**Product: 1U sliding rack shelf with cable handling**

**Who and why**
- Server-room technicians keep desktop computers, tape drives and small switches that have no rack fittings.
- They need to reach the back of this equipment from the front aisle, with its cables still connected.

**Equipment**
- Footprint up to 350 mm wide by 380 mm deep; it may use the rack units above.
- 20 kg, spread over the shelf.
- Air enters from below: at least 40% of the floor open.
- One power cord up to 8 mm thick and two data cables up to 6 mm.

**Use**
- Pulls out at least 450 mm, without tools, and cannot fall out.
- Pull no more than 150 N, fully loaded.
- Stays shut, loaded, with the rack leaning 10°.
- Fully out and loaded, takes 250 N sideways at the front without folding.
- About 1,000 strokes in its life; dry, indoor, dusty.

**Fit**
- Four-post 19-inch rack, EIA-310, one unit (44.45 mm).
- Mounting holes 465.1 mm apart across and 31.75 mm in height; panel outline 482.6 × 43.6 mm.
- Opening between posts 450 mm.
- Cage nuts in 9.5 mm square holes, for 10-32, 12-24, M5 or M6 screws.
- Outer faces of front and rear posts 680 to 740 mm apart.
- Shut, with the load spread, nothing hangs more than 1 mm into the unit below.
- Mass under 7 kg, so one person can fit it.

**Business**
- 3,000 a year.
- Middle-priced trade product: cost matters, after fit and strength.
- The maker is a general metalwork firm with cutting, forming, welding, machining and finishing, and the usual suppliers of castings, mouldings, bearings, springs, fasteners and plating.

The designer's answer:

## What one rack unit leaves

The opening is 450 mm and the unit 44.45 mm high. Slides, tray and cable handling share that space, and the floor needs room to sag.

With 20 kg spread over the floor, each side carries 98 N. Fully out, the load's centre is about 256 mm ahead of the posts. That overhang sizes the slides; the 250 N side push sizes their flanges and the rear brackets.

## Getting the back of the equipment past the posts

| Question | Options | Choice |
|---|---|---|
| Slide stages | Two members or three | Three |
| Running parts | Bought ball slides, or plain bearings in slots | Plain bearings |
| Cables | Loose loop or two-link arm | Arm |
| Tray | Aluminium or steel | Steel |

**Stages.** With 600 mm members and 450 mm of travel, a two-member slide ends with its bearings only about 120 mm apart. They carry 277 and 179 N a side; at a friction coefficient of 0.15 that is 2 × 456 × 0.15 = 137 N. Tray weight and a closing detent take it past 150 N. Three members keep the outer bearings 320 mm apart: 183 and 85 N a side, or 80 N of friction.

**Running parts.** Ball slides run more lightly and would suit daily use. They also need added brackets for the front ears. For 1,000 strokes I make the outer member the rack rail and use greased bronze in slots.

**Cables.** A loose loop can snag or drop into the unit below. An arm controls both.

**Tray.** Aluminium has a third of steel's stiffness. Steel of 2.5 mm is estimated to sag 4 to 6 mm over 6.2 mm of room; 2 mm sheet keeps only (2/2.5)³ = 51% of its bending stiffness.

## Four slots in one strip

Each side has a tray wall, a centre channel and an outer channel. The centre channel is 43 mm high and wraps over the 35 mm outer one.

Each stage travels 254 mm, 508 mm in all. A slot must be 254 + 14 = 268 mm long for its 14 mm shoulder. Four in line would need 1,072 mm, so two lie above mid-height and two below, in a 609 mm member. The levels also let the tray's bearings pass the outer member's. The slot ends are the stops.

A bearing is an oblong bronze shoulder washer, pulled against a brass spacer by an M4 countersunk screw. Its 2.9 mm shoulder outreaches the 2.5 mm web, so the screw is fully tightened and the slide still runs. With the shelf's own weight, the worst washer carries about 210 N on a flat 8 mm long: 210/(8 × 2.5) = 10.5 MPa.

The side push bends the centre channels on their flanges. Each takes 125 N × 497 mm = 62 N·m; through both slots the section modulus is about 286 mm³, giving 217 MPa before the weight's share. Mild steel yields at 235 MPa, so I use S355.

## Holding the tray shut

A leaning rack pulls with 23.7 kg × 9.81 × sin 10° = 40 N. Four spring leaves sit in the outer bearing stacks. The rear pair snaps ahead of the tray's front washers when shut; the front pair snaps behind its rear washers when fully out. A pair should hold about 27 N. Slide friction, taken low at 0.1, adds 23.7 × 9.81 × 0.1 = 23 N in the easier stage, where the load lies between the bearings. A pull releases them, so there is no latch.

## Tray and airflow

The tray is one folded sheet, 407.6 mm wide, with a 441 mm deep floor. Slots of 75 × 7 mm at 10 mm pitch leave 3 mm webs, wider than the sheet is thick. With the lengthwise strap slots they open about 52% of the floor. An unslotted floor would add 1.8 kg and break the mass limit.

The handle is part of the floor sheet, with a 100 × 20 mm grip.

## Keeping the cable arm inside its unit

Two channel links, 353 mm between pins, fold into a V behind the floor. The pins are 95 mm apart shut and 602 mm fully out, so the elbow opens to 117° and never comes into line. Corner slots let cables be tied in the channels, but so laid they cannot pass the folded elbow; their way round it is still to be worked out.

The elbow hangs far from both supports. I lean the pin holes 1° so that it starts high. They are reamed after finishing, and the pins ground, as each 0.1 mm of play lowers it 2.4 mm. Both sides have the holes, so the arm can change sides if the shelf is mounted upside down.

## Reaching the rear posts

Each outer member has two studs, and a slotted bracket slides on shouldered nuts. The range is 601 to 765 mm. Nut heads bring the width to 449.4 mm, just inside the opening.

## Making 3,000 a year

Sheet pieces used twice or more per shelf, and alike, pay for simple dies. The large or handed ones are cut from programs.

| Piece | Material | Process and what it asks |
|---|---|---|
| Tray | S235, 2.5 mm | Turret punch, brake, drill jig, black powder, reamer; few slot sizes, bare screw seats |
| Outer members | S355, 2.5 mm | Laser, brake, drill jig, zinc, reamer; reliefs between ear, lips and lugs |
| Centre members | S355, 2.5 mm | Laser, brake, zinc; slots clear of bends |
| Rear brackets | S355, 2.5 mm | Blanking die, one bend, black zinc; one shape for both sides |
| Arm links | S235, 1.5 mm | Blanking die, two bends, drill jig, zinc, reamer |
| Shoulder washers | Phosphor bronze C544 | Milled from drawn flat bar, drilled, tapped |
| Spacers | Brass C260 | Blanked, tumbled |
| Detent springs | Stainless 301, 0.8 mm | Blanked, three bends, tumbled; radii of four thicknesses |
| Bracket nuts | Brass C360 | Turned from hexagon bar |

Bought: M4 × 10 and M4 × 14 countersunk screws with locking patch, M4 clinch studs, M5 rack screws, 4 mm pins ground to h6, split pins and an E-clip.

## Assembly

1. Put screws and spacers in the tray walls.
2. Lay the outer members' washers in the centre members, offer these up, and fit the tray's washers.
3. Press the studs into the outer members. Stack spacer, spring and spacer on each long screw, then join the outer members. Each screw tightens from its head, with a shim keeping the shoulder square.
4. Fit links and pins.
5. Slide the shut shelf into the rack and bolt the front ears.
6. Swing the brackets in from behind, fit the nuts loosely, bolt the rear flanges and tighten the nuts.

## Check against the brief

The model that follows does not yet have the earth lead and cable loop called for below; both hold up its release.

| Target | Verdict |
|---|---|
| Footprint 350 × 380 mm | Met: 402 mm between walls, 441 mm deep |
| 20 kg | To be tested; bearings at 10.5 MPa |
| 40% open floor | Met: about 52% |
| Cables | Missed: 20 mm of cable fits the channel, 23 mm high and 10.5 mm deep inside, but the folded elbow bends the cables sharply, and leaves no room for a loop inside the fold: 100 mm from the elbow the links are 100 × 95/353 = 27 mm apart. The cables must be tied to the links' backs instead and round the elbow outside, in a free loop no tighter than their makers allow; room for the loop, clear of the unit below and within the 55 mm beside the elbow pin, has to be worked out |
| Travel 450 mm, captive | Travel met: 508 mm; the floor's rear edge ends 36 mm ahead of the posts. Stops to be tested |
| Pull 150 N | To be tested: about 91 N running, 110 N at the last click |
| Shut at 10° | To be tested: 50 N against 40 N, nearly half of it friction |
| 250 N sideways | To be tested: rear brackets estimated at 320 MPa against 355; the handle sways about 27 mm |
| 1,000 strokes | To be tested, with dust in the greased slots |
| EIA-310 fit | Met at the ears: 482.6 × 43.6 mm, and their 8 × 6.6 mm slots, 465.1 × 31.75 mm apart, pass all four screws. Width not yet shown: body 445 mm where it lies between the posts, but 449.4 mm over the nuts leaves only 0.6 mm for the tolerances of tray and slides, which have to be added up before release |
| Depth 680 to 740 mm | Met: 601 to 765 mm |
| 1 mm into unit below | To be tested, at the floor and at the elbow. Pins of the usual h11, up to 0.075 mm thin, would let the elbow about 2 mm into it. The arm's pins are ground to h6 and its holes reamed to H7; this adds an operation and dearer pins, but allows only 0.008 + 0.012 = 0.02 mm beyond the least play. At 24 mm of drop per millimetre of play, the elbow then reaches 2 - 24 × (0.075 - 0.02) = 0.7 mm. The least play must stay 0.1 mm, as the empty elbow already reaches the top of the unit: 338 mm out, with pins held over 30 mm and links over 26 mm, no play would lift it 338 × (0.1/30 + 0.1/26) = 2.4 mm |
| Under 7 kg | Met: about 5.5 kg |
| Middle price | Not costed: making times and suppliers' prices have to be gathered first |

Trade-offs, which I accept except where a change is named:
- With the load wholly at the rear, the elbow may reach about 3 mm into the unit below.
- The stops are steel on bronze, without buffers, so a loaded tray must not be slammed. A slam could break sintered washers and drop the load: the shoulder washers are cut from wrought bronze, which gives before it cracks, and the stops must still survive slamming a loaded tray both ways in a test. Buffers would jam in the slot ends, between washer and spacer.
- About 200 N downward bends the flat handle.
- The springs press the tray's washers, and so bond the tray to the rails, only when it is shut or fully out. There is no earth lead. One must run along the arm from the tray to the rack's earthing point; its room beside the cables has to be checked.
- In racks shallower than the brief's, a deep post can hide the rear nut from the spanner.

design.py (build123d, millimetres) builds the pieces and their assembly, and ends with product, the parts list, where each made piece names the folder of its shop programs. Its other words: bodies: what moves as one, the first standing still; joins: how the copies of a body hold; joints: a tree, each at 0 in the pose drawn; after: joints that move first; holds_by: the pair that keeps a setting, or hand, or load; flexible: thin and springy; stops: copies that meet at the end of a range; loops: pins that close a linkage; order: each copy with the way it comes from, and how far; show: about six seconds of the product at work; stands: false if it is held, hung or bolted down; mounted: what a wall, door or bench holds; prop: only held or worked on; hosted: borne by the machine named in part_of; bends: pressed aside as the other moves; part_of: the larger machine; carries: the load of its use; yearly: how many are made in a year; spec: the ratings, loads, sizes and flows of such a product; tools: tool points with their payload.

FILE: design.py
"""1U sliding rack shelf with a folding cable arm, bolted to four stubs of rack post."""
import math

from build123d import *


# Rack, EIA-310. x runs across it and y into it from the front posts' face.
U = 44.45
PANEL_W, PANEL_H = 482.6, 43.6
RACK_HOLE_X = 465.1 / 2
RACK_HOLE_Z = 31.75 / 2  # from the middle of a unit
RACK_SQUARE = 9.5
RACK_SCREW, RACK_SCREW_L, RACK_HEAD_D, RACK_HEAD_H = 5, 12, 9.5, 3.7  # ISO 7045 M5 x 12
CAGE_W, CAGE_H, CAGE_T = 12, 11.5, 5
POST_X = 450.85 / 2
RACK_DEPTH = 740
POST_UNITS, POST_T, POST_FACE, POST_SIDE, POST_LIP = 3, 2, 63.5, 76, 28
MARK_X, MARK_L, MARK_W = 24, 8, 2  # slits between the units
MID = POST_UNITS * U / 2  # height of the slides' middle, which is z = 0 of the shelf's pieces

T, BEND_R = 2.5, 2  # sheet of tray, slide members and brackets; their S355 is the cold-forming S355MC
CORNER_R, BIG_R, INSIDE_R = 5, 15, 12.5
LAP = 0.5  # the section of a bend runs so far into the flats beside it

# Slides: tray wall, centre member and outer member, joined by shoulder washers that run in the centre member's slots.
STAGE = 254  # travel of each of the two stages
LEVEL = 7.5  # slots above and below the middle; drawn out, the front washers bear on the band between them
TRAY_RIDERS = [(297, LEVEL), (571, -7)]  # y, z; the rear one stands clear of the wall's bend
PARKED = 43  # shut and right out, a tray rider stands so far from the outer rider whose spring holds it
OUTER_RIDERS = [(TRAY_RIDERS[1][0] - 2 * STAGE - PARKED, -LEVEL), (TRAY_RIDERS[0][0] + PARKED, LEVEL)]
SLOT_W, PLAY, END_PLAY = 6.35, 0.3, 0.4  # the slots are greased
SPACER_D, SPACER_BORE, SPACER_T = 11, 4.3, 3
SHOULDER = (14, SLOT_W - PLAY)  # its flats carry the load, and keep the washer from turning with its screw
SHOULDER_H = T + END_PLAY  # the shoulder outreaches the web, so it slides
FLANGE, FLANGE_T = (24, 11.5), 1.8  # long enough to bridge the notches of the tray's wall
FLANGE_CHAMFER, FLANGE_LAND = 0.6, 0.2
THREAD, PITCH, SCREW_HOLE, SINK_D = 4, 0.7, 5, 8.4  # the heads lie flush
SCREW_HEAD, SCREW_HEAD_H = 7.5, 2.2  # DIN 965 M4
TRAY_SCREW_L, OUTER_SCREW_L = 10, 14
GAP = SPACER_T + END_PLAY / 2

# Detent springs, each between the two spacers of an outer rider. The crown snaps behind the flange of a tray rider:
# the rear pair holds the tray shut and the front pair holds it right out, with about 27 N
LEAF_T, LEAF_W, LEAF_R, LEAF_CORNER = 0.8, 10, 3.2, 2
LEAF_HEEL, LEAF_TOE = 8, 4  # from the screw to one end, and from the foot, which slides on the outer member, to the other
CROWN_Y, CROWN_Z = PARKED + 14, 3.5
CATCH_ANGLE, LEAD_ANGLE = 40, 12

# Centre and outer members: nested channels, which take a sideways push on their flanges
OUTER_X, OUTER_Y = 219, (4, 602)  # the bracket nuts pass an opening of 450 (EIA-310)
OUTER_Z, OUTER_LIP = 17.5, 8.6
CENTRE_X = OUTER_X - T - SPACER_T - LEAF_T - GAP - T  # the back of the web
CENTRE_Z, CENTRE_FLANGE, CENTRE_R, CENTRE_Y = 21.5, 15.5, 3, (-2, 607)  # right out, 250 N sideways puts 250 MPa in the flanges
NECK_Z = OUTER_Z - T - BEND_R  # half the height of the bend behind a front ear
EAR_SLOT, EAR_LAND, EAR_R = (8, 6.6), 2.5, 1.25  # for 10-32, M5, 12-24 and M6 rack screws; the ear widens a land past its bend

# Tray
TRAY_X, TRAY_L = CENTRE_X - GAP, 600
FLOOR_Z, WALL_Z = -16, 20.5  # the floor sags 4 to 6 under its rated load, and is set so far inside its unit
FLOOR_Y = (31, 472)
NOSE_X, TAIL_X = 190.5, 181.5  # inner edges of the floor strips ahead of and behind the floor
HANDLE_X, GRIP_L, GRIP_W = 62.5, 100, 20
VENT_L, VENT_W, VENT_Y, VENT_PITCH, COLUMN_PITCH = 75, 7, 50, 10, 78
MIDDLE_ROWS = [(0, 5), (6, 13), (20, 14), (35, 5), (41, 1)]  # first row and count
SIDE_ROWS = [(0, 1), (10, 5), (24, 6), (39, 1), (41, 1)]
STRAP_Y = [VENT_Y + VENT_PITCH * row for row in (2.6, 7.4, 16.6, 21.4, 31.6, 36.4)]  # blocks of lengthwise slots
STRAP_L, STRAP_PITCH, STRAP_COUNT = 35, 11.5, 7
HEEL_X, HEEL_Z, HEEL_R = 197, -10.5, 1.5  # strap slots through the bend at the foot of the wall
WINDOW_D, WINDOW_Y, WINDOW_Z, WINDOW_PITCH, WINDOWS = 24, 28, 4.5, 41.4, 12
KEY_Y, KEY_L = WINDOW_Y + (WINDOWS - 1) * WINDOW_PITCH, 17  # the last window opens into the bend
HEELS = [(y, STRAP_L) for y in STRAP_Y] + [(KEY_Y, KEY_L), (KEY_Y + 28, KEY_L)]
NOSE_HOLE = (10, 11)
WALL_L, TAIL_Z = 506, 7
TAIL_HOLE_D, TAIL_HOLES = 10, [(y, -1.5) for y in (535, 553, 589)]

# Rear brackets
CLAMP_Y, STUD_L = (512.4, 588.6), 8  # clinch studs, so that the nuts are worked from outside with the tray shut
SPARE_Y = (369, 445)  # holes for screws, in shallow and two-post racks
BRACKET_Z, BRACKET_L, BRACKET_SLOT = 15, 265, (13, 252)  # half the height; lengths from the rear post's face
BRACKET_SLOT_W, BRACKET_PLAY = 7, 0.5
NUT_AF, NUT_HEAD = 12, 3.2
NUT_SHOULDER_D, NUT_SHOULDER_L = BRACKET_SLOT_W - BRACKET_PLAY, 2  # shorter than the bracket is thick, so the nut clamps

# Cable arm
LINK_L, LINK_H, LINK_T, LINK_W, LINK_EYE = 353, 26, 1.5, 12, 9
LINK_BACK = LINK_W - LINK_EYE / 2  # from the pins to the back of the web
LINK_R, WEB_END = 1.2, 12
TIE_L, TIE_W, TIE_H, TIE_R, TIE_PITCH, TIES = 28, 5.5, 3.5, 0.8, 71, 5  # tie slots through both corners
PIN_D, PIN_L, PIN_HEAD, PIN_HEAD_H, PIN_END = 4, 35, 6, 1, 2.2  # ISO 2341 B 4 x 35, ground to h6
PIN_HOLE = 4.1  # reamed in line to H7 after finishing, as play lowers the elbow
SPLIT_D = 1  # ISO 1234
ELBOW_PIN_L, ELBOW_PIN_END = 30, 1  # grooved for a clip; its short end leaves the elbow room to sag
CLIP_D, CLIP_BORE, CLIP_MOUTH, CLIP_T, CLIP_GROOVE = 7, 3.2, 2.7, 0.6, 0.65  # DIN 6799, under the elbow
FRONT_PIN, REAR_PIN = Vector(-192.5, 524), Vector(-207, 618)
TAB_W, TAB_END = 20, 6
TAB_Z = 14  # the front link hangs on the tray's tab
LUG_W, LUG_RELIEF = 18, 1
LUG_Z = (-13.5, 16)  # a lug lies under each flange of the rear link, which hangs on the upper one
# The pin holes of tray and outer members lean to the left, and raise the elbow against the weight of cables and equipment.
# An inverted shelf takes the arm on its other side
HOLE_TILT = 1
PIN_TILT = HOLE_TILT - math.degrees((PIN_HOLE - PIN_D) / (TAB_Z - FLOOR_Z))  # the arm's weight takes up the pins' play
ARM_TILT = PIN_TILT - math.degrees((PIN_HOLE - PIN_D) / LINK_H)
ARM_SLOPE = math.tan(math.radians(ARM_TILT))
SPAN = REAR_PIN - FRONT_PIN
FRONT_LINK_Z = TAB_Z + LINK_T - LINK_H / 2 + LINK_EYE / 2 * ARM_SLOPE
REAR_LINK_Z = FRONT_LINK_Z + LUG_Z[1] - TAB_Z - SPAN.X * ARM_SLOPE
ELBOW = FRONT_PIN + SPAN / 2 + SPAN.normalized().rotate(Axis.Z, -90) * math.sqrt(LINK_L**2 - SPAN.length**2 / 4)

# Outlines as corners with their radii: half the floor (x, y), and a wall (y, z), both from the bend
FLOOR_FRONT = [(HANDLE_X, 0, BIG_R), (HANDLE_X, FLOOR_Y[0], INSIDE_R), (NOSE_X, FLOOR_Y[0], INSIDE_R), (NOSE_X, 0, CORNER_R)]
FLOOR_REAR = [(TAIL_X, TRAY_L, CORNER_R), (TAIL_X, FLOOR_Y[1], INSIDE_R)]
WALL_FRONT = [(0, WALL_Z, BIG_R), (WALL_L, WALL_Z, CORNER_R), (WALL_L, TAIL_Z, 0)]
WALL_REAR = [(TRAY_L, TAIL_Z, CORNER_R)]
GRIP_Y = FLOOR_Y[0] - GRIP_W / 2
VENT_BLOCKS = [(column * COLUMN_PITCH, VENT_Y + row * VENT_PITCH, count) for column in range(-2, 3) for row, count in (SIDE_ROWS if abs(column) == 2 else MIDDLE_ROWS)]
CENTRE_SLOTS = [(y - STAGE / 2, z) for y, z in TRAY_RIDERS] + [(y + STAGE / 2, z) for y, z in OUTER_RIDERS]
CENTRE_SLOT_L = STAGE + SHOULDER[0]  # the slots' ends are the stops

SIDES = (-1, 1)
UP = (Align.CENTER, Align.CENTER, Align.MIN)
DOWN = (Align.CENTER, Align.CENTER, Align.MAX)


def outline(corners):
    """A face from corners (u, v, radius)."""
    with BuildSketch() as face:
        with BuildLine():
            Polyline([corner[:2] for corner in corners], close=True)
        make_face()
        for u, v, radius in corners:
            if radius:
                fillet(face.vertices().sort_by_distance((u, v, 0))[0], radius)
    return face.sketch


def bent(path, t=T, r=BEND_R):
    """The section of a sheet that is bent along a path of corners, the metal lying to its left."""
    points = [Vector(p) for p in path]
    left = [(b - a).normalized().rotate(Axis.Z, 90) for a, b in zip(points, points[1:])]
    near, far = [], []
    for p, a, b in zip(points, [left[0], *left], [*left, left[-1]]):
        q, turn = p + (a + b) * t / (1 + a.dot(b)), round(a.cross(b).Z, 6)
        radii = (r + t, r) if turn > 0 else (r, r + t) if turn < 0 else (0, 0)
        near.append((p.X, p.Y, radii[0]))
        far.append((q.X, q.Y, radii[1]))
    return outline(near + far[::-1])


def ear_corners(root, neck):
    """The upper half of a rack ear (EIA-310, 1U) whose bend ends at root; x runs outward from the outer member's face."""
    return [(root + EAR_LAND, neck, EAR_R), (root + EAR_LAND, PANEL_H / 2, CORNER_R), (PANEL_W / 2 - OUTER_X, PANEL_H / 2, CORNER_R)]


def ear(root, neck, y):
    half = [(root, neck, 0), *ear_corners(root, neck)]
    with BuildPart() as plate:
        with BuildSketch(Plane.XZ.offset(-y)):
            add(outline([(x, -z, r) for x, z, r in half] + half[::-1]))
            with Locations((RACK_HOLE_X - OUTER_X, 0)), GridLocations(0, 2 * RACK_HOLE_Z, 1, 2):
                SlotOverall(*EAR_SLOT, mode=Mode.SUBTRACT)
        extrude(amount=-T)
    return plate.part


def leaf_path():
    """The corners (y, z) of a detent spring's underside: heel, knee, crown, foot and toe."""
    catch, lead = math.radians(CATCH_ANGLE), math.radians(LEAD_ANGLE)
    reach = LEAF_R / math.cos((catch + lead) / 2)  # from the crown's centre to its corner
    crown_y = CROWN_Y - reach * math.sin((catch - lead) / 2)
    crown_z = CROWN_Z - LEAF_T - LEAF_R + reach * math.cos((catch - lead) / 2)
    foot_z = -SPACER_T - (LEAF_R + LEAF_T) * (1 / math.cos(lead) - 1)
    foot_y = crown_y + (crown_z - foot_z) / math.tan(lead)
    return [(-LEAF_HEEL, 0), (crown_y - crown_z / math.tan(catch), 0), (crown_y, crown_z), (foot_y, foot_z),
            (foot_y + LEAF_TOE * math.cos(lead), foot_z + LEAF_TOE * math.sin(lead))]


def make_tray():
    heel_x, heel_z = TRAY_X - T - BEND_R, FLOOR_Z + T + BEND_R  # where the bend meets floor and wall
    tab_x, tab_y = -FRONT_PIN.X - TAB_END, FRONT_PIN.Y
    with BuildPart() as side:
        with BuildSketch(Plane.XZ):
            add(bent([(heel_x - LAP, FLOOR_Z), (TRAY_X, FLOOR_Z), (TRAY_X, heel_z + LAP)]))
        extrude(amount=-TRAY_L)
        with BuildSketch(Plane.YZ.offset(TRAY_X)):
            add(outline([(0, heel_z, 0), *WALL_FRONT, *WALL_REAR, (TRAY_L, heel_z, 0)]))
        extrude(amount=-T)
        with BuildSketch(Plane.XZ.offset(-tab_y)):
            add(bent([(TRAY_X, TAIL_Z), (TRAY_X, TAB_Z), (tab_x, TAB_Z)]))
        extrude(amount=TAB_W / 2, both=True)
        fillet(side.edges().filter_by(Axis.Z).group_by(Axis.X)[0], CORNER_R)
        with BuildSketch(Plane.YZ.offset(TRAY_X)):
            with Locations(((WINDOW_Y + KEY_Y) / 2, WINDOW_Z)), GridLocations(WINDOW_PITCH, 0, WINDOWS, 1):
                Circle(WINDOW_D / 2)
            with Locations((KEY_Y, WINDOW_Z)):
                Rectangle(KEY_L, WINDOW_Z - heel_z, align=(Align.CENTER, Align.MAX))
            with Locations(*TAIL_HOLES):
                Circle(TAIL_HOLE_D / 2)
            with Locations(NOSE_HOLE):
                Circle(SCREW_HOLE / 2)
            for y, length in HEELS:
                with Locations((y, HEEL_Z)):
                    RectangleRounded(length, -FLOOR_Z, HEEL_R, align=(Align.CENTER, Align.MAX))
        extrude(amount=heel_x - TRAY_X, mode=Mode.SUBTRACT)
        with Locations(*[Location((TRAY_X - T, y, z), (0, -90, 0)) for y, z in TRAY_RIDERS]):
            CounterSinkHole(SCREW_HOLE / 2, SINK_D / 2, T, 90)
    with BuildPart() as tray:
        with BuildSketch(Plane.XY.offset(FLOOR_Z)):
            add(outline([(0, 0, 0), *FLOOR_FRONT, (heel_x, 0, 0), (heel_x, TRAY_L, 0), *FLOOR_REAR, (0, FLOOR_Y[1], 0)]))
            mirror(about=Plane.YZ)
        extrude(amount=T)
        add([side.part, side.part.mirror(Plane.YZ)])
        with BuildSketch(Plane.XY.offset(FLOOR_Z)):
            with Locations((0, GRIP_Y)):
                SlotOverall(GRIP_L, GRIP_W)
            with Locations(*[(x, y + k * VENT_PITCH) for x, y, count in VENT_BLOCKS for k in range(count)]):
                SlotOverall(VENT_L, VENT_W)
            with Locations(*[(0, y) for y in STRAP_Y]), GridLocations(4 * COLUMN_PITCH, 0, 2, 1), GridLocations(STRAP_PITCH, 0, STRAP_COUNT, 1):
                SlotOverall(STRAP_L, VENT_W, rotation=90)
            for y, length in HEELS:
                with Locations((0, y)), GridLocations(2 * TRAY_X, 0, 2, 1):
                    RectangleRounded(2 * (TRAY_X - HEEL_X), length, HEEL_R)
        extrude(amount=T + BEND_R, mode=Mode.SUBTRACT)
        with Locations(*[Location((s * FRONT_PIN.X, tab_y, 0), (0, -HOLE_TILT, 0)) for s in SIDES]):
            Hole(PIN_HOLE / 2)
    return tray.part


def make_right_outer(tilt=HOLE_TILT):
    """x = 0 is the web's outer face."""
    pin_x = -REAR_PIN.X - OUTER_X
    with BuildPart() as outer:
        with BuildSketch(Plane.XZ.offset(-REAR_PIN.Y)):
            add(bent([(pin_x - TAB_END, LUG_Z[0]), (0, LUG_Z[0]), (0, LUG_Z[1]), (pin_x - TAB_END, LUG_Z[1])]))
        extrude(amount=LUG_W / 2, both=True)
        fillet(outer.edges().filter_by(Axis.Z).group_by(Axis.X)[0], CORNER_R)
        with Locations(Location((pin_x, REAR_PIN.Y, 0), (0, -tilt, 0))):
            Hole(PIN_HOLE / 2)
        with BuildSketch(Plane.YZ):
            with Locations((OUTER_Y[1], LUG_Z[0] + T + BEND_R + LUG_RELIEF)):
                Rectangle(REAR_PIN.Y - OUTER_Y[1], LUG_Z[1] - LUG_Z[0] - 2 * (T + BEND_R + LUG_RELIEF), align=Align.MIN)
        extrude(amount=-T)
        with BuildSketch(Plane.XZ.offset(-OUTER_Y[0])):
            add(bent([(-OUTER_LIP, -OUTER_Z), (0, -OUTER_Z), (0, OUTER_Z), (-OUTER_LIP, OUTER_Z)]))
        extrude(amount=OUTER_Y[0] - OUTER_Y[1])
        with BuildSketch():
            add(bent([(-T, OUTER_Y[0]), (-T, -T), (BEND_R + LAP, -T)]))
        extrude(amount=NECK_Z, both=True)
        add(ear(BEND_R, NECK_Z, -T))
        with Locations(*[Location((0, y, z), (0, 90, 0)) for y, z in OUTER_RIDERS]):
            CounterSinkHole(SCREW_HOLE / 2, SINK_D / 2, T, 90)
        for places, diameter in ((CLAMP_Y, THREAD), (SPARE_Y, SCREW_HOLE)):
            with Locations(*[Location((0, y, 0), (0, 90, 0)) for y in places]):
                Hole(diameter / 2, T)
    return outer.part


def make_left_outer():
    return make_right_outer(-HOLE_TILT).mirror(Plane.YZ)


def make_right_centre():
    """x = 0 is the back of the web; the flanges reach out over the outer member."""
    with BuildPart() as member:
        with BuildSketch(Plane.XZ.offset(-CENTRE_Y[0])):
            add(bent([(CENTRE_FLANGE, CENTRE_Z), (0, CENTRE_Z), (0, -CENTRE_Z), (CENTRE_FLANGE, -CENTRE_Z)]))
        extrude(amount=CENTRE_Y[0] - CENTRE_Y[1])
        fillet(member.edges().filter_by(Axis.Z).group_by(Axis.X)[-1], CENTRE_R)
        with BuildSketch(Plane.YZ), Locations(*CENTRE_SLOTS):
            SlotOverall(CENTRE_SLOT_L, SLOT_W)
        extrude(amount=T, mode=Mode.SUBTRACT)
    return member.part


def make_left_centre():
    return make_right_centre().mirror(Plane.YZ)


def make_rear_bracket():
    """The origin lies on the outer member's face and the rear post's face."""
    with BuildPart() as bracket:
        with BuildSketch():
            add(bent([(T + BEND_R + LAP, T), (0, T), (0, -BRACKET_L)]))
        extrude(amount=BRACKET_Z, both=True)
        fillet(bracket.edges().filter_by(Axis.X).group_by(Axis.Y)[0], CORNER_R)
        add(ear(T + BEND_R, BRACKET_Z, 0))
        with BuildSketch(Plane.YZ):
            SlotCenterPoint((-sum(BRACKET_SLOT) / 2, 0), (-BRACKET_SLOT[0], 0), BRACKET_SLOT_W)
        extrude(amount=T, mode=Mode.SUBTRACT)
    return bracket.part


def make_detent_spring():
    """The screw stands at the origin; the leaf runs along y, its crown toward +z."""
    with BuildPart() as leaf:
        with BuildSketch(Plane.YZ):
            add(bent(leaf_path(), LEAF_T, LEAF_R))
        extrude(amount=LEAF_W / 2, both=True)
        ends = leaf.edges().filter_by(lambda edge: math.isclose(edge.length, LEAF_T)).sort_by(Axis.Y)
        fillet(ends[:2] + ends[-2:], LEAF_CORNER)
        Hole(SPACER_BORE / 2)
    return leaf.part


def make_link():
    """The pins stand at x = 0 and x = LINK_L; the channel opens to +y."""
    lip = LINK_EYE / 2
    with BuildPart() as link:
        with BuildSketch(Plane.YZ.offset(WEB_END)):
            add(bent([(lip, LINK_H / 2), (-LINK_BACK, LINK_H / 2), (-LINK_BACK, -LINK_H / 2), (lip, -LINK_H / 2)], LINK_T, LINK_R))
        extrude(amount=LINK_L - 2 * WEB_END)
        with BuildSketch(Plane.XY.offset(-LINK_H / 2), Plane.XY.offset(LINK_H / 2 - LINK_T)):
            SlotCenterPoint((LINK_L / 2, 0), (0, 0), LINK_EYE)
        extrude(amount=LINK_T)
        with Locations((0, 0), (LINK_L, 0)):
            Hole(PIN_HOLE / 2)
        with BuildSketch():
            with Locations((LINK_L / 2, -LINK_BACK)), GridLocations(TIE_PITCH, 0, TIES, 1):
                RectangleRounded(TIE_L, 2 * TIE_W, TIE_R)
        seen_from_above = extrude(amount=LINK_H, both=True, mode=Mode.PRIVATE)
        with BuildSketch(Plane.XZ):
            with Locations((LINK_L / 2, 0)), GridLocations(TIE_PITCH, LINK_H, TIES, 2):
                RectangleRounded(TIE_L, 2 * TIE_H, TIE_R)
        add(seen_from_above & extrude(amount=LINK_W, mode=Mode.PRIVATE), mode=Mode.SUBTRACT)
    return link.part


def make_shoulder_washer():
    """Wrought bronze, long along y; z = 0 is the face that bears on the centre member."""
    with BuildPart() as washer:
        with BuildSketch():
            SlotOverall(*FLANGE, rotation=90)
        extrude(amount=FLANGE_T - FLANGE_CHAMFER)
        with BuildSketch(Plane.XY.offset(FLANGE_T - FLANGE_CHAMFER)):
            SlotOverall(*[size - 2 * FLANGE_LAND for size in FLANGE], rotation=90)
        extrude(amount=FLANGE_CHAMFER, taper=45)
        with BuildSketch():
            SlotOverall(*SHOULDER, rotation=90)
        extrude(amount=-SHOULDER_H)
        Hole(THREAD / 2)
    return washer.part


def make_bracket_nut():
    """A tapped brass hexagon with a round shoulder for the slot; z = 0 is the face that bears on the bracket."""
    with BuildPart() as nut:
        with BuildSketch():
            RegularPolygon(NUT_AF / 2, 6, major_radius=False)
        extrude(amount=NUT_HEAD)
        Cone(NUT_AF / 2 + NUT_HEAD, NUT_AF / 2, NUT_HEAD, align=UP, mode=Mode.INTERSECT)
        Cylinder(NUT_SHOULDER_D / 2, NUT_SHOULDER_L, align=DOWN)
        Hole(THREAD / 2)
    return nut.part

def make_spacer():
    with BuildPart() as spacer:
        Cylinder(SPACER_D / 2, SPACER_T, align=UP)
        Hole(SPACER_BORE / 2)
    return spacer.part

def make_post():
    """The origin lies on the inner edge of the mounting face, at half height."""
    with BuildPart() as post:
        with BuildSketch():
            add(bent([(0, 0), (POST_FACE, 0), (POST_FACE, POST_SIDE), (POST_FACE - POST_LIP, POST_SIDE)], POST_T, POST_T))
        extrude(amount=MID, both=True)
        with BuildSketch(Plane.XZ):
            with Locations((RACK_HOLE_X - POST_X, 0)), GridLocations(0, U, 1, POST_UNITS), GridLocations(0, RACK_HOLE_Z, 1, 3):
                Rectangle(RACK_SQUARE, RACK_SQUARE)
            with Locations((MARK_X, 0)), GridLocations(0, U, 1, POST_UNITS + 1):
                Rectangle(MARK_L, MARK_W)
        extrude(amount=-POST_T, mode=Mode.SUBTRACT)
        with BuildSketch(Plane.XZ.offset(-POST_T)):  # the rack's own M5 cage nuts
            with Locations((RACK_HOLE_X - POST_X, 0)), GridLocations(0, 2 * RACK_HOLE_Z, 1, 2):
                RectangleRounded(CAGE_W, CAGE_H, 1)
                Circle(RACK_SCREW / 2, mode=Mode.SUBTRACT)
        extrude(amount=-CAGE_T)
    return post.part


def cross_recess(top, width, depth):
    with BuildPart() as recess:
        with BuildSketch(Plane.XY.offset(top)):
            Rectangle(width, width / 4.5)
            Rectangle(width / 4.5, width)
        extrude(amount=-depth)
    return recess.part


def countersunk(length):
    """DIN 965 M4; z = 0 is the face of the sheet that it is sunk in."""
    with BuildPart() as screw:
        Cylinder(THREAD / 2, length, align=DOWN)
        Cylinder(SCREW_HEAD / 2, SCREW_HEAD_H - (SCREW_HEAD - THREAD) / 2, align=DOWN)
        with Locations((0, 0, -SCREW_HEAD_H)):
            Cone(THREAD / 2, SCREW_HEAD / 2, (SCREW_HEAD - THREAD) / 2, align=UP)
        chamfer(screw.edges().sort_by(Axis.Z)[0], 0.4)
        add(cross_recess(0, 4, 1.8), mode=Mode.SUBTRACT)
    return screw.part


def make_flat_screw():
    return countersunk(TRAY_SCREW_L)


def make_long_screw():
    return countersunk(OUTER_SCREW_L)


def make_stud():
    # Self-clinching, flush with the sheet, it carries a bracket nut; its ribbed head is left off
    with BuildPart() as stud:
        Cylinder(THREAD / 2, STUD_L, align=UP)
        chamfer(stud.edges().sort_by(Axis.Z)[-1], 0.45)
    return stud.part


def make_rack_screw():
    with BuildPart() as screw:
        Cylinder(RACK_HEAD_D / 2, RACK_HEAD_H, align=UP)
        fillet(screw.edges().sort_by(Axis.Z)[-1], 2)
        Cylinder(RACK_SCREW / 2, RACK_SCREW_L, align=DOWN)
        chamfer(screw.edges().sort_by(Axis.Z)[0], 0.6)
        add(cross_recess(RACK_HEAD_H, 4.9, 2.2), mode=Mode.SUBTRACT)
    return screw.part


def headed_pin(length):
    with BuildPart() as pin:
        Cylinder(PIN_D / 2, length, align=DOWN)
        chamfer(pin.edges().sort_by(Axis.Z)[0], 0.5)
        Cylinder(PIN_HEAD / 2, PIN_HEAD_H, align=UP)
        chamfer(pin.edges().sort_by(Axis.Z)[-1], 0.5)
    return pin.part


def make_pin():
    with BuildPart() as pin:
        add(headed_pin(PIN_L))
        with Locations(Location((0, 0, PIN_END - PIN_L), (90, 0, 0))):
            Hole(SPLIT_D / 2)
    return pin.part


def make_elbow_pin():
    with BuildPart() as pin:
        add(headed_pin(ELBOW_PIN_L))
        with BuildSketch(Plane.XY.offset(ELBOW_PIN_END - ELBOW_PIN_L)):
            Circle(PIN_D / 2)
            Circle(CLIP_BORE / 2, mode=Mode.SUBTRACT)
        extrude(amount=CLIP_GROOVE, mode=Mode.SUBTRACT)
    return pin.part


def make_clip():
    with BuildPart() as clip:
        Cylinder(CLIP_D / 2, CLIP_T, align=UP)
        Hole(CLIP_BORE / 2)
        Box(CLIP_D, CLIP_MOUTH, CLIP_T, align=(Align.MIN, Align.CENTER, Align.MIN), mode=Mode.SUBTRACT)
    return clip.part


def make_split_pin():
    # It lies along y through the clevis pin with its legs spread
    with BuildPart() as pin:
        with BuildSketch():
            Rectangle(0.6, PIN_D + 2)
            with Locations((0, PIN_D / 2 + 1.1)):
                Circle(0.9)
                Circle(0.45, mode=Mode.SUBTRACT)
            with Locations((0, -PIN_D / 2 - 0.7)):
                for angle in (-30, 210):
                    Rectangle(3, 0.4, rotation=angle, align=(Align.MIN, Align.CENTER))
        extrude(amount=0.3, both=True)
    return pin.part


def across(side, x, y, z, way):
    """A place on the left (-1) or right (1) slide, with the piece's z pointing outward (way 1) or inward (-1)."""
    return Location((side * x, y, MID + z), (0, 90 * side * way, 0))


def along(x, y, z, way):
    """A place on a post, with the piece's z pointing rearward (way 1) or forward (-1)."""
    return Location((x, y, MID + z), (-90 * way, 0, 0))


def on_arm(at, z=0):
    """A place on the cable arm, whose plane is tilted about the front pin."""
    return Location((FRONT_PIN.X, 0, MID), (0, -ARM_TILT, 0)) * Pos(at.X - FRONT_PIN.X, at.Y, z)


def link_place(start, end, z):
    return on_arm(start, z) * Rot(Z=math.degrees(math.atan2((end - start).Y, (end - start).X)))


def leaning(tilt):
    return [*Vector(0, 0, 1).rotate(Axis.Y, -tilt)]


RACK_HOLES = [(side * RACK_HOLE_X, z) for side in SIDES for z in (-RACK_HOLE_Z, RACK_HOLE_Z)]
PINS = [on_arm(at, z) * Rot(Y=ARM_TILT - PIN_TILT) * Pos(Z=LINK_H / 2) for at, z in ((FRONT_PIN, FRONT_LINK_Z), (REAR_PIN, REAR_LINK_Z))]
ELBOW_PIN = on_arm(ELBOW, REAR_LINK_Z + LINK_H / 2)
LEAF_X = OUTER_X - T - SPACER_T

if __name__ == "__main__":
    post, bracket, link, leaf = make_post(), make_rear_bracket(), make_link(), make_detent_spring()
    washer, spacer, nut, screw, stud = make_shoulder_washer(), make_spacer(), make_bracket_nut(), make_flat_screw(), make_stud()
    long_screw, rack_screw, pin, split_pin = make_long_screw(), make_rack_screw(), make_pin(), make_split_pin()
    assembly = Compound(children=[
        Location((0, 0, MID)) * make_tray(),  # Tray-1
        Location((-OUTER_X, 0, MID)) * make_left_outer(),  # Left outer member-1
        Location((OUTER_X, 0, MID)) * make_right_outer(),  # Right outer member-1
        Location((-CENTRE_X, 0, MID)) * make_left_centre(),  # Left centre member-1
        Location((CENTRE_X, 0, MID)) * make_right_centre(),  # Right centre member-1
        *[Location((s * OUTER_X, RACK_DEPTH, MID), (0, 90 - 90 * s, 0)) * bracket for s in SIDES],  # Rear bracket
        *[across(s, OUTER_X, y, z, 1) * long_screw for s in SIDES for y, z in OUTER_RIDERS],  # Long screw
        *[across(s, x, y, z, -1) * spacer for x in (OUTER_X - T, LEAF_X - LEAF_T) for s in SIDES for y, z in OUTER_RIDERS],  # Spacer
        *[across(s, LEAF_X, y, z, -1) * Rot(Z=turn) * leaf for s in SIDES for (y, z), turn in zip(OUTER_RIDERS, (0, 180))],  # Detent spring
        *[across(s, TRAY_X + SPACER_T, y, z, -1) * washer for s in SIDES for y, z in OUTER_RIDERS],  # Shoulder washer
        *[across(s, TRAY_X - T, y, z, -1) * screw for s in SIDES for y, z in TRAY_RIDERS],  # Flat screw
        *[across(s, TRAY_X, y, z, 1) * spacer for s in SIDES for y, z in TRAY_RIDERS],  # Spacer
        *[across(s, TRAY_X + SPACER_T + SHOULDER_H, y, z, 1) * washer for s in SIDES for y, z in TRAY_RIDERS],  # Shoulder washer
        *[across(s, OUTER_X - T, y, 0, 1) * stud for s in SIDES for y in CLAMP_Y],  # Stud
        *[across(s, OUTER_X + T, y, 0, 1) * nut for s in SIDES for y in CLAMP_Y],  # Bracket nut
        link_place(FRONT_PIN, ELBOW, FRONT_LINK_Z) * link,  # Arm link-1
        link_place(ELBOW, REAR_PIN, REAR_LINK_Z) * link,  # Arm link-2
        *[place * pin for place in PINS],  # Clevis pin
        ELBOW_PIN * make_elbow_pin(),  # Elbow pin-1
        ELBOW_PIN * Location((0, 0, ELBOW_PIN_END - ELBOW_PIN_L), (0, 0, -90)) * make_clip(),  # E-clip-1
        *[place * Pos(Z=PIN_END - PIN_L) * split_pin for place in PINS],  # Split pin
        *[Location((s * POST_X, 0, MID), (0, 90 - 90 * s, 0)) * post for s in SIDES],  # Rack post
        *[Location((s * POST_X, RACK_DEPTH, MID), (180, 90 - 90 * s, 0)) * post for s in SIDES],  # Rack post
        *[along(x, -T, z, -1) * rack_screw for x, z in RACK_HOLES],  # Rack screw
        *[along(x, RACK_DEPTH + T, z, 1) * rack_screw for x, z in RACK_HOLES],  # Rack screw
    ])


def copies(name, *numbers):
    return [f"{name}-{n}" for n in numbers]


def thread(male, d, pitch, z0, z1):
    return [{"male": male, "d": d, "pitch": pitch, "from": [0, 0, z0], "to": [0, 0, z1]}]


def put(names, way, travel=30):
    return {"put": names, "from": way, "travel": travel}


def slide_steps(side, name, first, second):
    """One slide goes onto the tray. The screws go in first and locate the spacers; the slots' ends locate the washers.
    Each screw is tightened from its head alone, with a shim of the play in the slot to keep the shoulder square."""
    inward, outward = [-side, 0, 0], [side, 0, 0]
    pair = lambda piece, skip=0: copies(piece, first + skip, second + skip)
    return [
        put(pair("Flat screw"), inward),
        put(pair("Spacer", 8), outward),
        {"group": f"{name} runner", "steps": [{"put": [f"{name} centre member-1"]}, put(pair("Shoulder washer"), inward)]},
        put([f"@{name} runner"], outward),
        put(pair("Shoulder washer", 4), outward),
        {"group": f"{name} rail", "steps": [{"put": [f"{name} outer member-1"]}, put(pair("Stud"), inward), put(pair("Long screw"), outward),
                                            put(pair("Spacer"), inward), put(pair("Detent spring"), inward), put(pair("Spacer", 4), inward)]},
        put([f"@{name} rail"], outward)]


def bracket_step(side, copy):
    """From behind the rack, a bracket goes in aslant and swings onto its studs."""
    slant = math.radians(BRACKET_SLANT)
    return {**put([copy], [-side * math.sin(slant), math.cos(slant), 0], BRACKET_L + 10),
            "turn": {"at": [side * POST_X, RACK_DEPTH, MID], "axis": ABOVE, "angle": side * BRACKET_SLANT}}


FORWARD, REARWARD, RIGHT, ABOVE = [0, -1, 0], [0, 1, 0], [1, 0, 0], [0, 0, 1]
RATED_KG, BRACKET_SLANT = 20, 2.5
# With the brackets as fitted; reversed, or on screws in the spare holes, they reach shallower racks
DEPTH_RANGE = [CLAMP_Y[1] + BRACKET_SLOT[0] - BRACKET_PLAY / 2 - RACK_DEPTH, CLAMP_Y[0] + BRACKET_SLOT[1] + BRACKET_PLAY / 2 - RACK_DEPTH]
product = {
    "name": "1U sliding rack shelf",
    "yearly": 3000,
    "pieces": {
        # The screws' seats are left bare: through them, the washers and the detent springs the tray is bonded to the plated rails,
        # but only when shut or right out; the earth lead is still to come
        "Tray": {"folder": "tray", "material": "mild steel S235", "finish": "#383836 paint"},
        **{f"{side} {member} member": {"folder": f"{side.lower()}_{member}", "material": "structural steel S355", "finish": "zinc steel"}
           for member in ("outer", "centre") for side in ("Left", "Right")},
        "Rear bracket": {"folder": "rear_bracket", "material": "structural steel S355", "finish": "blackened steel"},
        "Arm link": {"folder": "arm_link", "material": "mild steel S235", "finish": "zinc steel"},
        "Shoulder washer": {"folder": "shoulder_washer", "material": "phosphor bronze C544", "finish": "bronze", "threads": thread(False, THREAD, PITCH, -SHOULDER_H, FLANGE_T)},
        "Bracket nut": {"folder": "bracket_nut", "material": "brass C360", "finish": "brass", "threads": thread(False, THREAD, PITCH, -NUT_SHOULDER_L, NUT_HEAD)},
        "Spacer": {"folder": "spacer", "material": "brass C260", "finish": "brass"},
        "Detent spring": {"folder": "detent_spring", "material": "stainless spring steel 301", "finish": "stainless steel", "flexible": True},
        "Rack post": {"bought": "19-inch rack post, 3U length, square holes, with two cage nuts", "material": "steel", "finish": "#2f5f8c paint", "grams": 320, "prop": True},
        **{name: {"bought": f"countersunk cross-recess screw DIN 965 M4 x {length}, class 8.8, with locking patch", "material": "steel", "finish": finish, "grams": grams,
                  "threads": thread(True, THREAD, PITCH, -T, -length)}
           for name, length, grams, finish in (("Flat screw", TRAY_SCREW_L, 1.1, "blackened steel"), ("Long screw", OUTER_SCREW_L, 1.4, "zinc steel"))},
        "Stud": {"bought": f"STUD M4x{STUD_L}", "finish": "zinc steel"},
        "Rack screw": {"bought": "ISO7045 M5x12", "finish": "zinc steel", "hosted": True},
        "Clevis pin": {"bought": "clevis pin ISO2341 B 4 x 35, ground to h6, 1 mm cross hole, blackened", "material": "free-cutting steel", "finish": "blackened steel", "grams": 3.6},
        "Elbow pin": {"bought": "clevis pin 4 x 30, ground to h6, with a 3.2 mm groove for its clip, blackened", "material": "free-cutting steel", "finish": "blackened steel", "grams": 3.1},
        "E-clip": {"bought": "DIN6799 3.2", "finish": "blackened steel", "flexible": True},
        "Split pin": {"bought": "opened split pin ISO1234 1 x 8, in 4 mm pin, zinc-plated steel", "material": "mild steel", "finish": "zinc steel", "flexible": True},
    },
    "bodies": {
        "frame": ["Left outer member-1", "Right outer member-1"],
        "left centre": ["Left centre member-1"],
        "right centre": ["Right centre member-1"],
        "tray": ["Tray-1", *copies("Flat screw", 1, 2, 3, 4), *copies("Spacer", 9, 10, 11, 12), *copies("Shoulder washer", 5, 6, 7, 8), "Clevis pin-1", "Split pin-1"],
        "left bracket": ["Rear bracket-1", "Rack post-3", *copies("Rack screw", 5, 6)],
        "right bracket": ["Rear bracket-2", "Rack post-4", *copies("Rack screw", 7, 8)],
        "front link": ["Arm link-1"],
        "rear link": ["Arm link-2", "Elbow pin-1", "E-clip-1"],
    },
    # The studs are clinched: they hold by the sheet that flows into their groove, not by interference
    "joins": [*[[f"Stud-{n}", f"{name} outer member-1", "press"] for name, studs in (("Left", (1, 2)), ("Right", (3, 4))) for n in studs],
              ["E-clip-1", "Elbow pin-1", "clamp"]],
    "joints": [
        # The tray rides on both centre members and draws each by its slot ends. Nothing sequences the stages:
        # "after" only keeps the two sides in step
        {"name": "left centre", "type": "slide", "on": "frame", "moves": "left centre", "at": [-CENTRE_X, 0, MID], "axis": FORWARD, "range": [0, STAGE], "after": {"tray": STAGE, "right centre": STAGE}},
        {"name": "tray", "type": "slide", "on": "left centre", "moves": "tray", "at": [0, 0, MID], "axis": FORWARD, "range": [0, STAGE], "after": {"left centre": 0},
         "holds_by": ["Detent spring-2", "Shoulder washer-5"]},
        {"name": "right centre", "type": "slide", "on": "frame", "moves": "right centre", "at": [CENTRE_X, 0, MID], "axis": FORWARD, "range": [0, STAGE], "after": {"left centre": 0, "tray": STAGE}},
        {"name": "front pivot", "type": "hinge", "on": "tray", "moves": "front link", "at": [*on_arm(FRONT_PIN).position], "axis": leaning(ARM_TILT)},
        {"name": "rear pivot", "type": "hinge", "on": "frame", "moves": "rear link", "at": [*on_arm(REAR_PIN).position], "axis": leaning(ARM_TILT)},
        {"name": "left depth", "type": "slide", "on": "frame", "moves": "left bracket", "at": [-OUTER_X, RACK_DEPTH, MID], "axis": REARWARD, "range": DEPTH_RANGE, "holds_by": ["Bracket nut-1", "Rear bracket-1"]},
        {"name": "right depth", "type": "slide", "on": "frame", "moves": "right bracket", "at": [OUTER_X, RACK_DEPTH, MID], "axis": REARWARD, "range": DEPTH_RANGE, "holds_by": ["Bracket nut-3", "Rear bracket-2"]},
    ],
    "loops": [{"between": ["front link", "rear link"], "at": [*on_arm(ELBOW).position], "axis": leaning(ARM_TILT)}],
    # A crown rides over its washer, and over the end of the screw in it
    "bends": [[f"Detent spring-{spring}", copy] for spring, rider in ((1, 2), (2, 1), (3, 4), (4, 3)) for copy in (f"Shoulder washer-{rider + 4}", f"Flat screw-{rider}")],
    "stops": [
        *[{"joint": joint, "at": end, "between": [f"{side} centre member-1", f"Shoulder washer-{washer}"]}
          for joint, side, washer in (("left centre", "Left", 1), ("right centre", "Right", 3), ("tray", "Left", 5)) for end in (0, STAGE)],
        *[{"joint": joint, "at": end, "between": [f"Rear bracket-{bracket}", f"Bracket nut-{nut}"]}
          for joint, bracket, nuts in (("left depth", 1, (2, 1)), ("right depth", 2, (4, 3))) for end, nut in zip(DEPTH_RANGE, nuts)],
    ],
    "order": [
        {"group": "shelf", "steps": [
            {"put": ["Tray-1"]},
            *slide_steps(-1, "Left", 1, 2),
            *slide_steps(1, "Right", 3, 4),
            put(["Arm link-1"], RIGHT),
            put(["Arm link-2"], REARWARD, 60),
            put(copies("Clevis pin", 1, 2), leaning(PIN_TILT), 50),
            put(["Elbow pin-1"], leaning(ARM_TILT), 50),
            put([*copies("Split pin", 1, 2), "E-clip-1"], REARWARD, 12)]},
        # The rack stands already, and the shelf goes in shut, from the front
        {"put": copies("Rack post", 1, 2, 3, 4)},
        put(["@shelf"], FORWARD, RACK_DEPTH),
        put(copies("Rack screw", 1, 2, 3, 4), FORWARD),
        bracket_step(-1, "Rear bracket-1"),
        bracket_step(1, "Rear bracket-2"),
        put(copies("Bracket nut", 1, 2), [-1, 0, 0]),
        put(copies("Bracket nut", 3, 4), RIGHT),
        put(copies("Rack screw", 5, 6, 7, 8), REARWARD),
    ],
    "show": [{"move": {"tray": tray, "left centre": centres, "right centre": centres}, "seconds": 1.5} for tray, centres in ((STAGE, 0), (STAGE, STAGE), (0, STAGE), (0, 0))],
    "carries": [{"on": ["Tray-1"], "newtons": 9.81 * RATED_KG}],
    "stands": False,
    "part_of": "four-post 19-inch rack",
    "mounted": copies("Rack screw", *range(1, 9)),
    "spec": {
        "mates": [["Left outer member-1", "rack 19 1U"]],
        # The tray is drawn to its stops to swap what stands on it; a pull on the handle releases the detent springs.
        # The shelf itself comes out with a screwdriver and a spanner
        "swap": {"pull": FORWARD, "grip": "Tray-1", "tools": False},
        "rated_kg": RATED_KG,
        "work": [{"drive": stage, "by": "hand", "out": stage, "travel": STAGE} for stage in ("tray", "left centre")],
        "loads": [{"on": "Tray-1", "newtons": 250, "way": RIGHT, "at": [TRAY_X, FLOOR_Y[0], MID + FLOOR_Z]}],  # shut or right out
    },
}
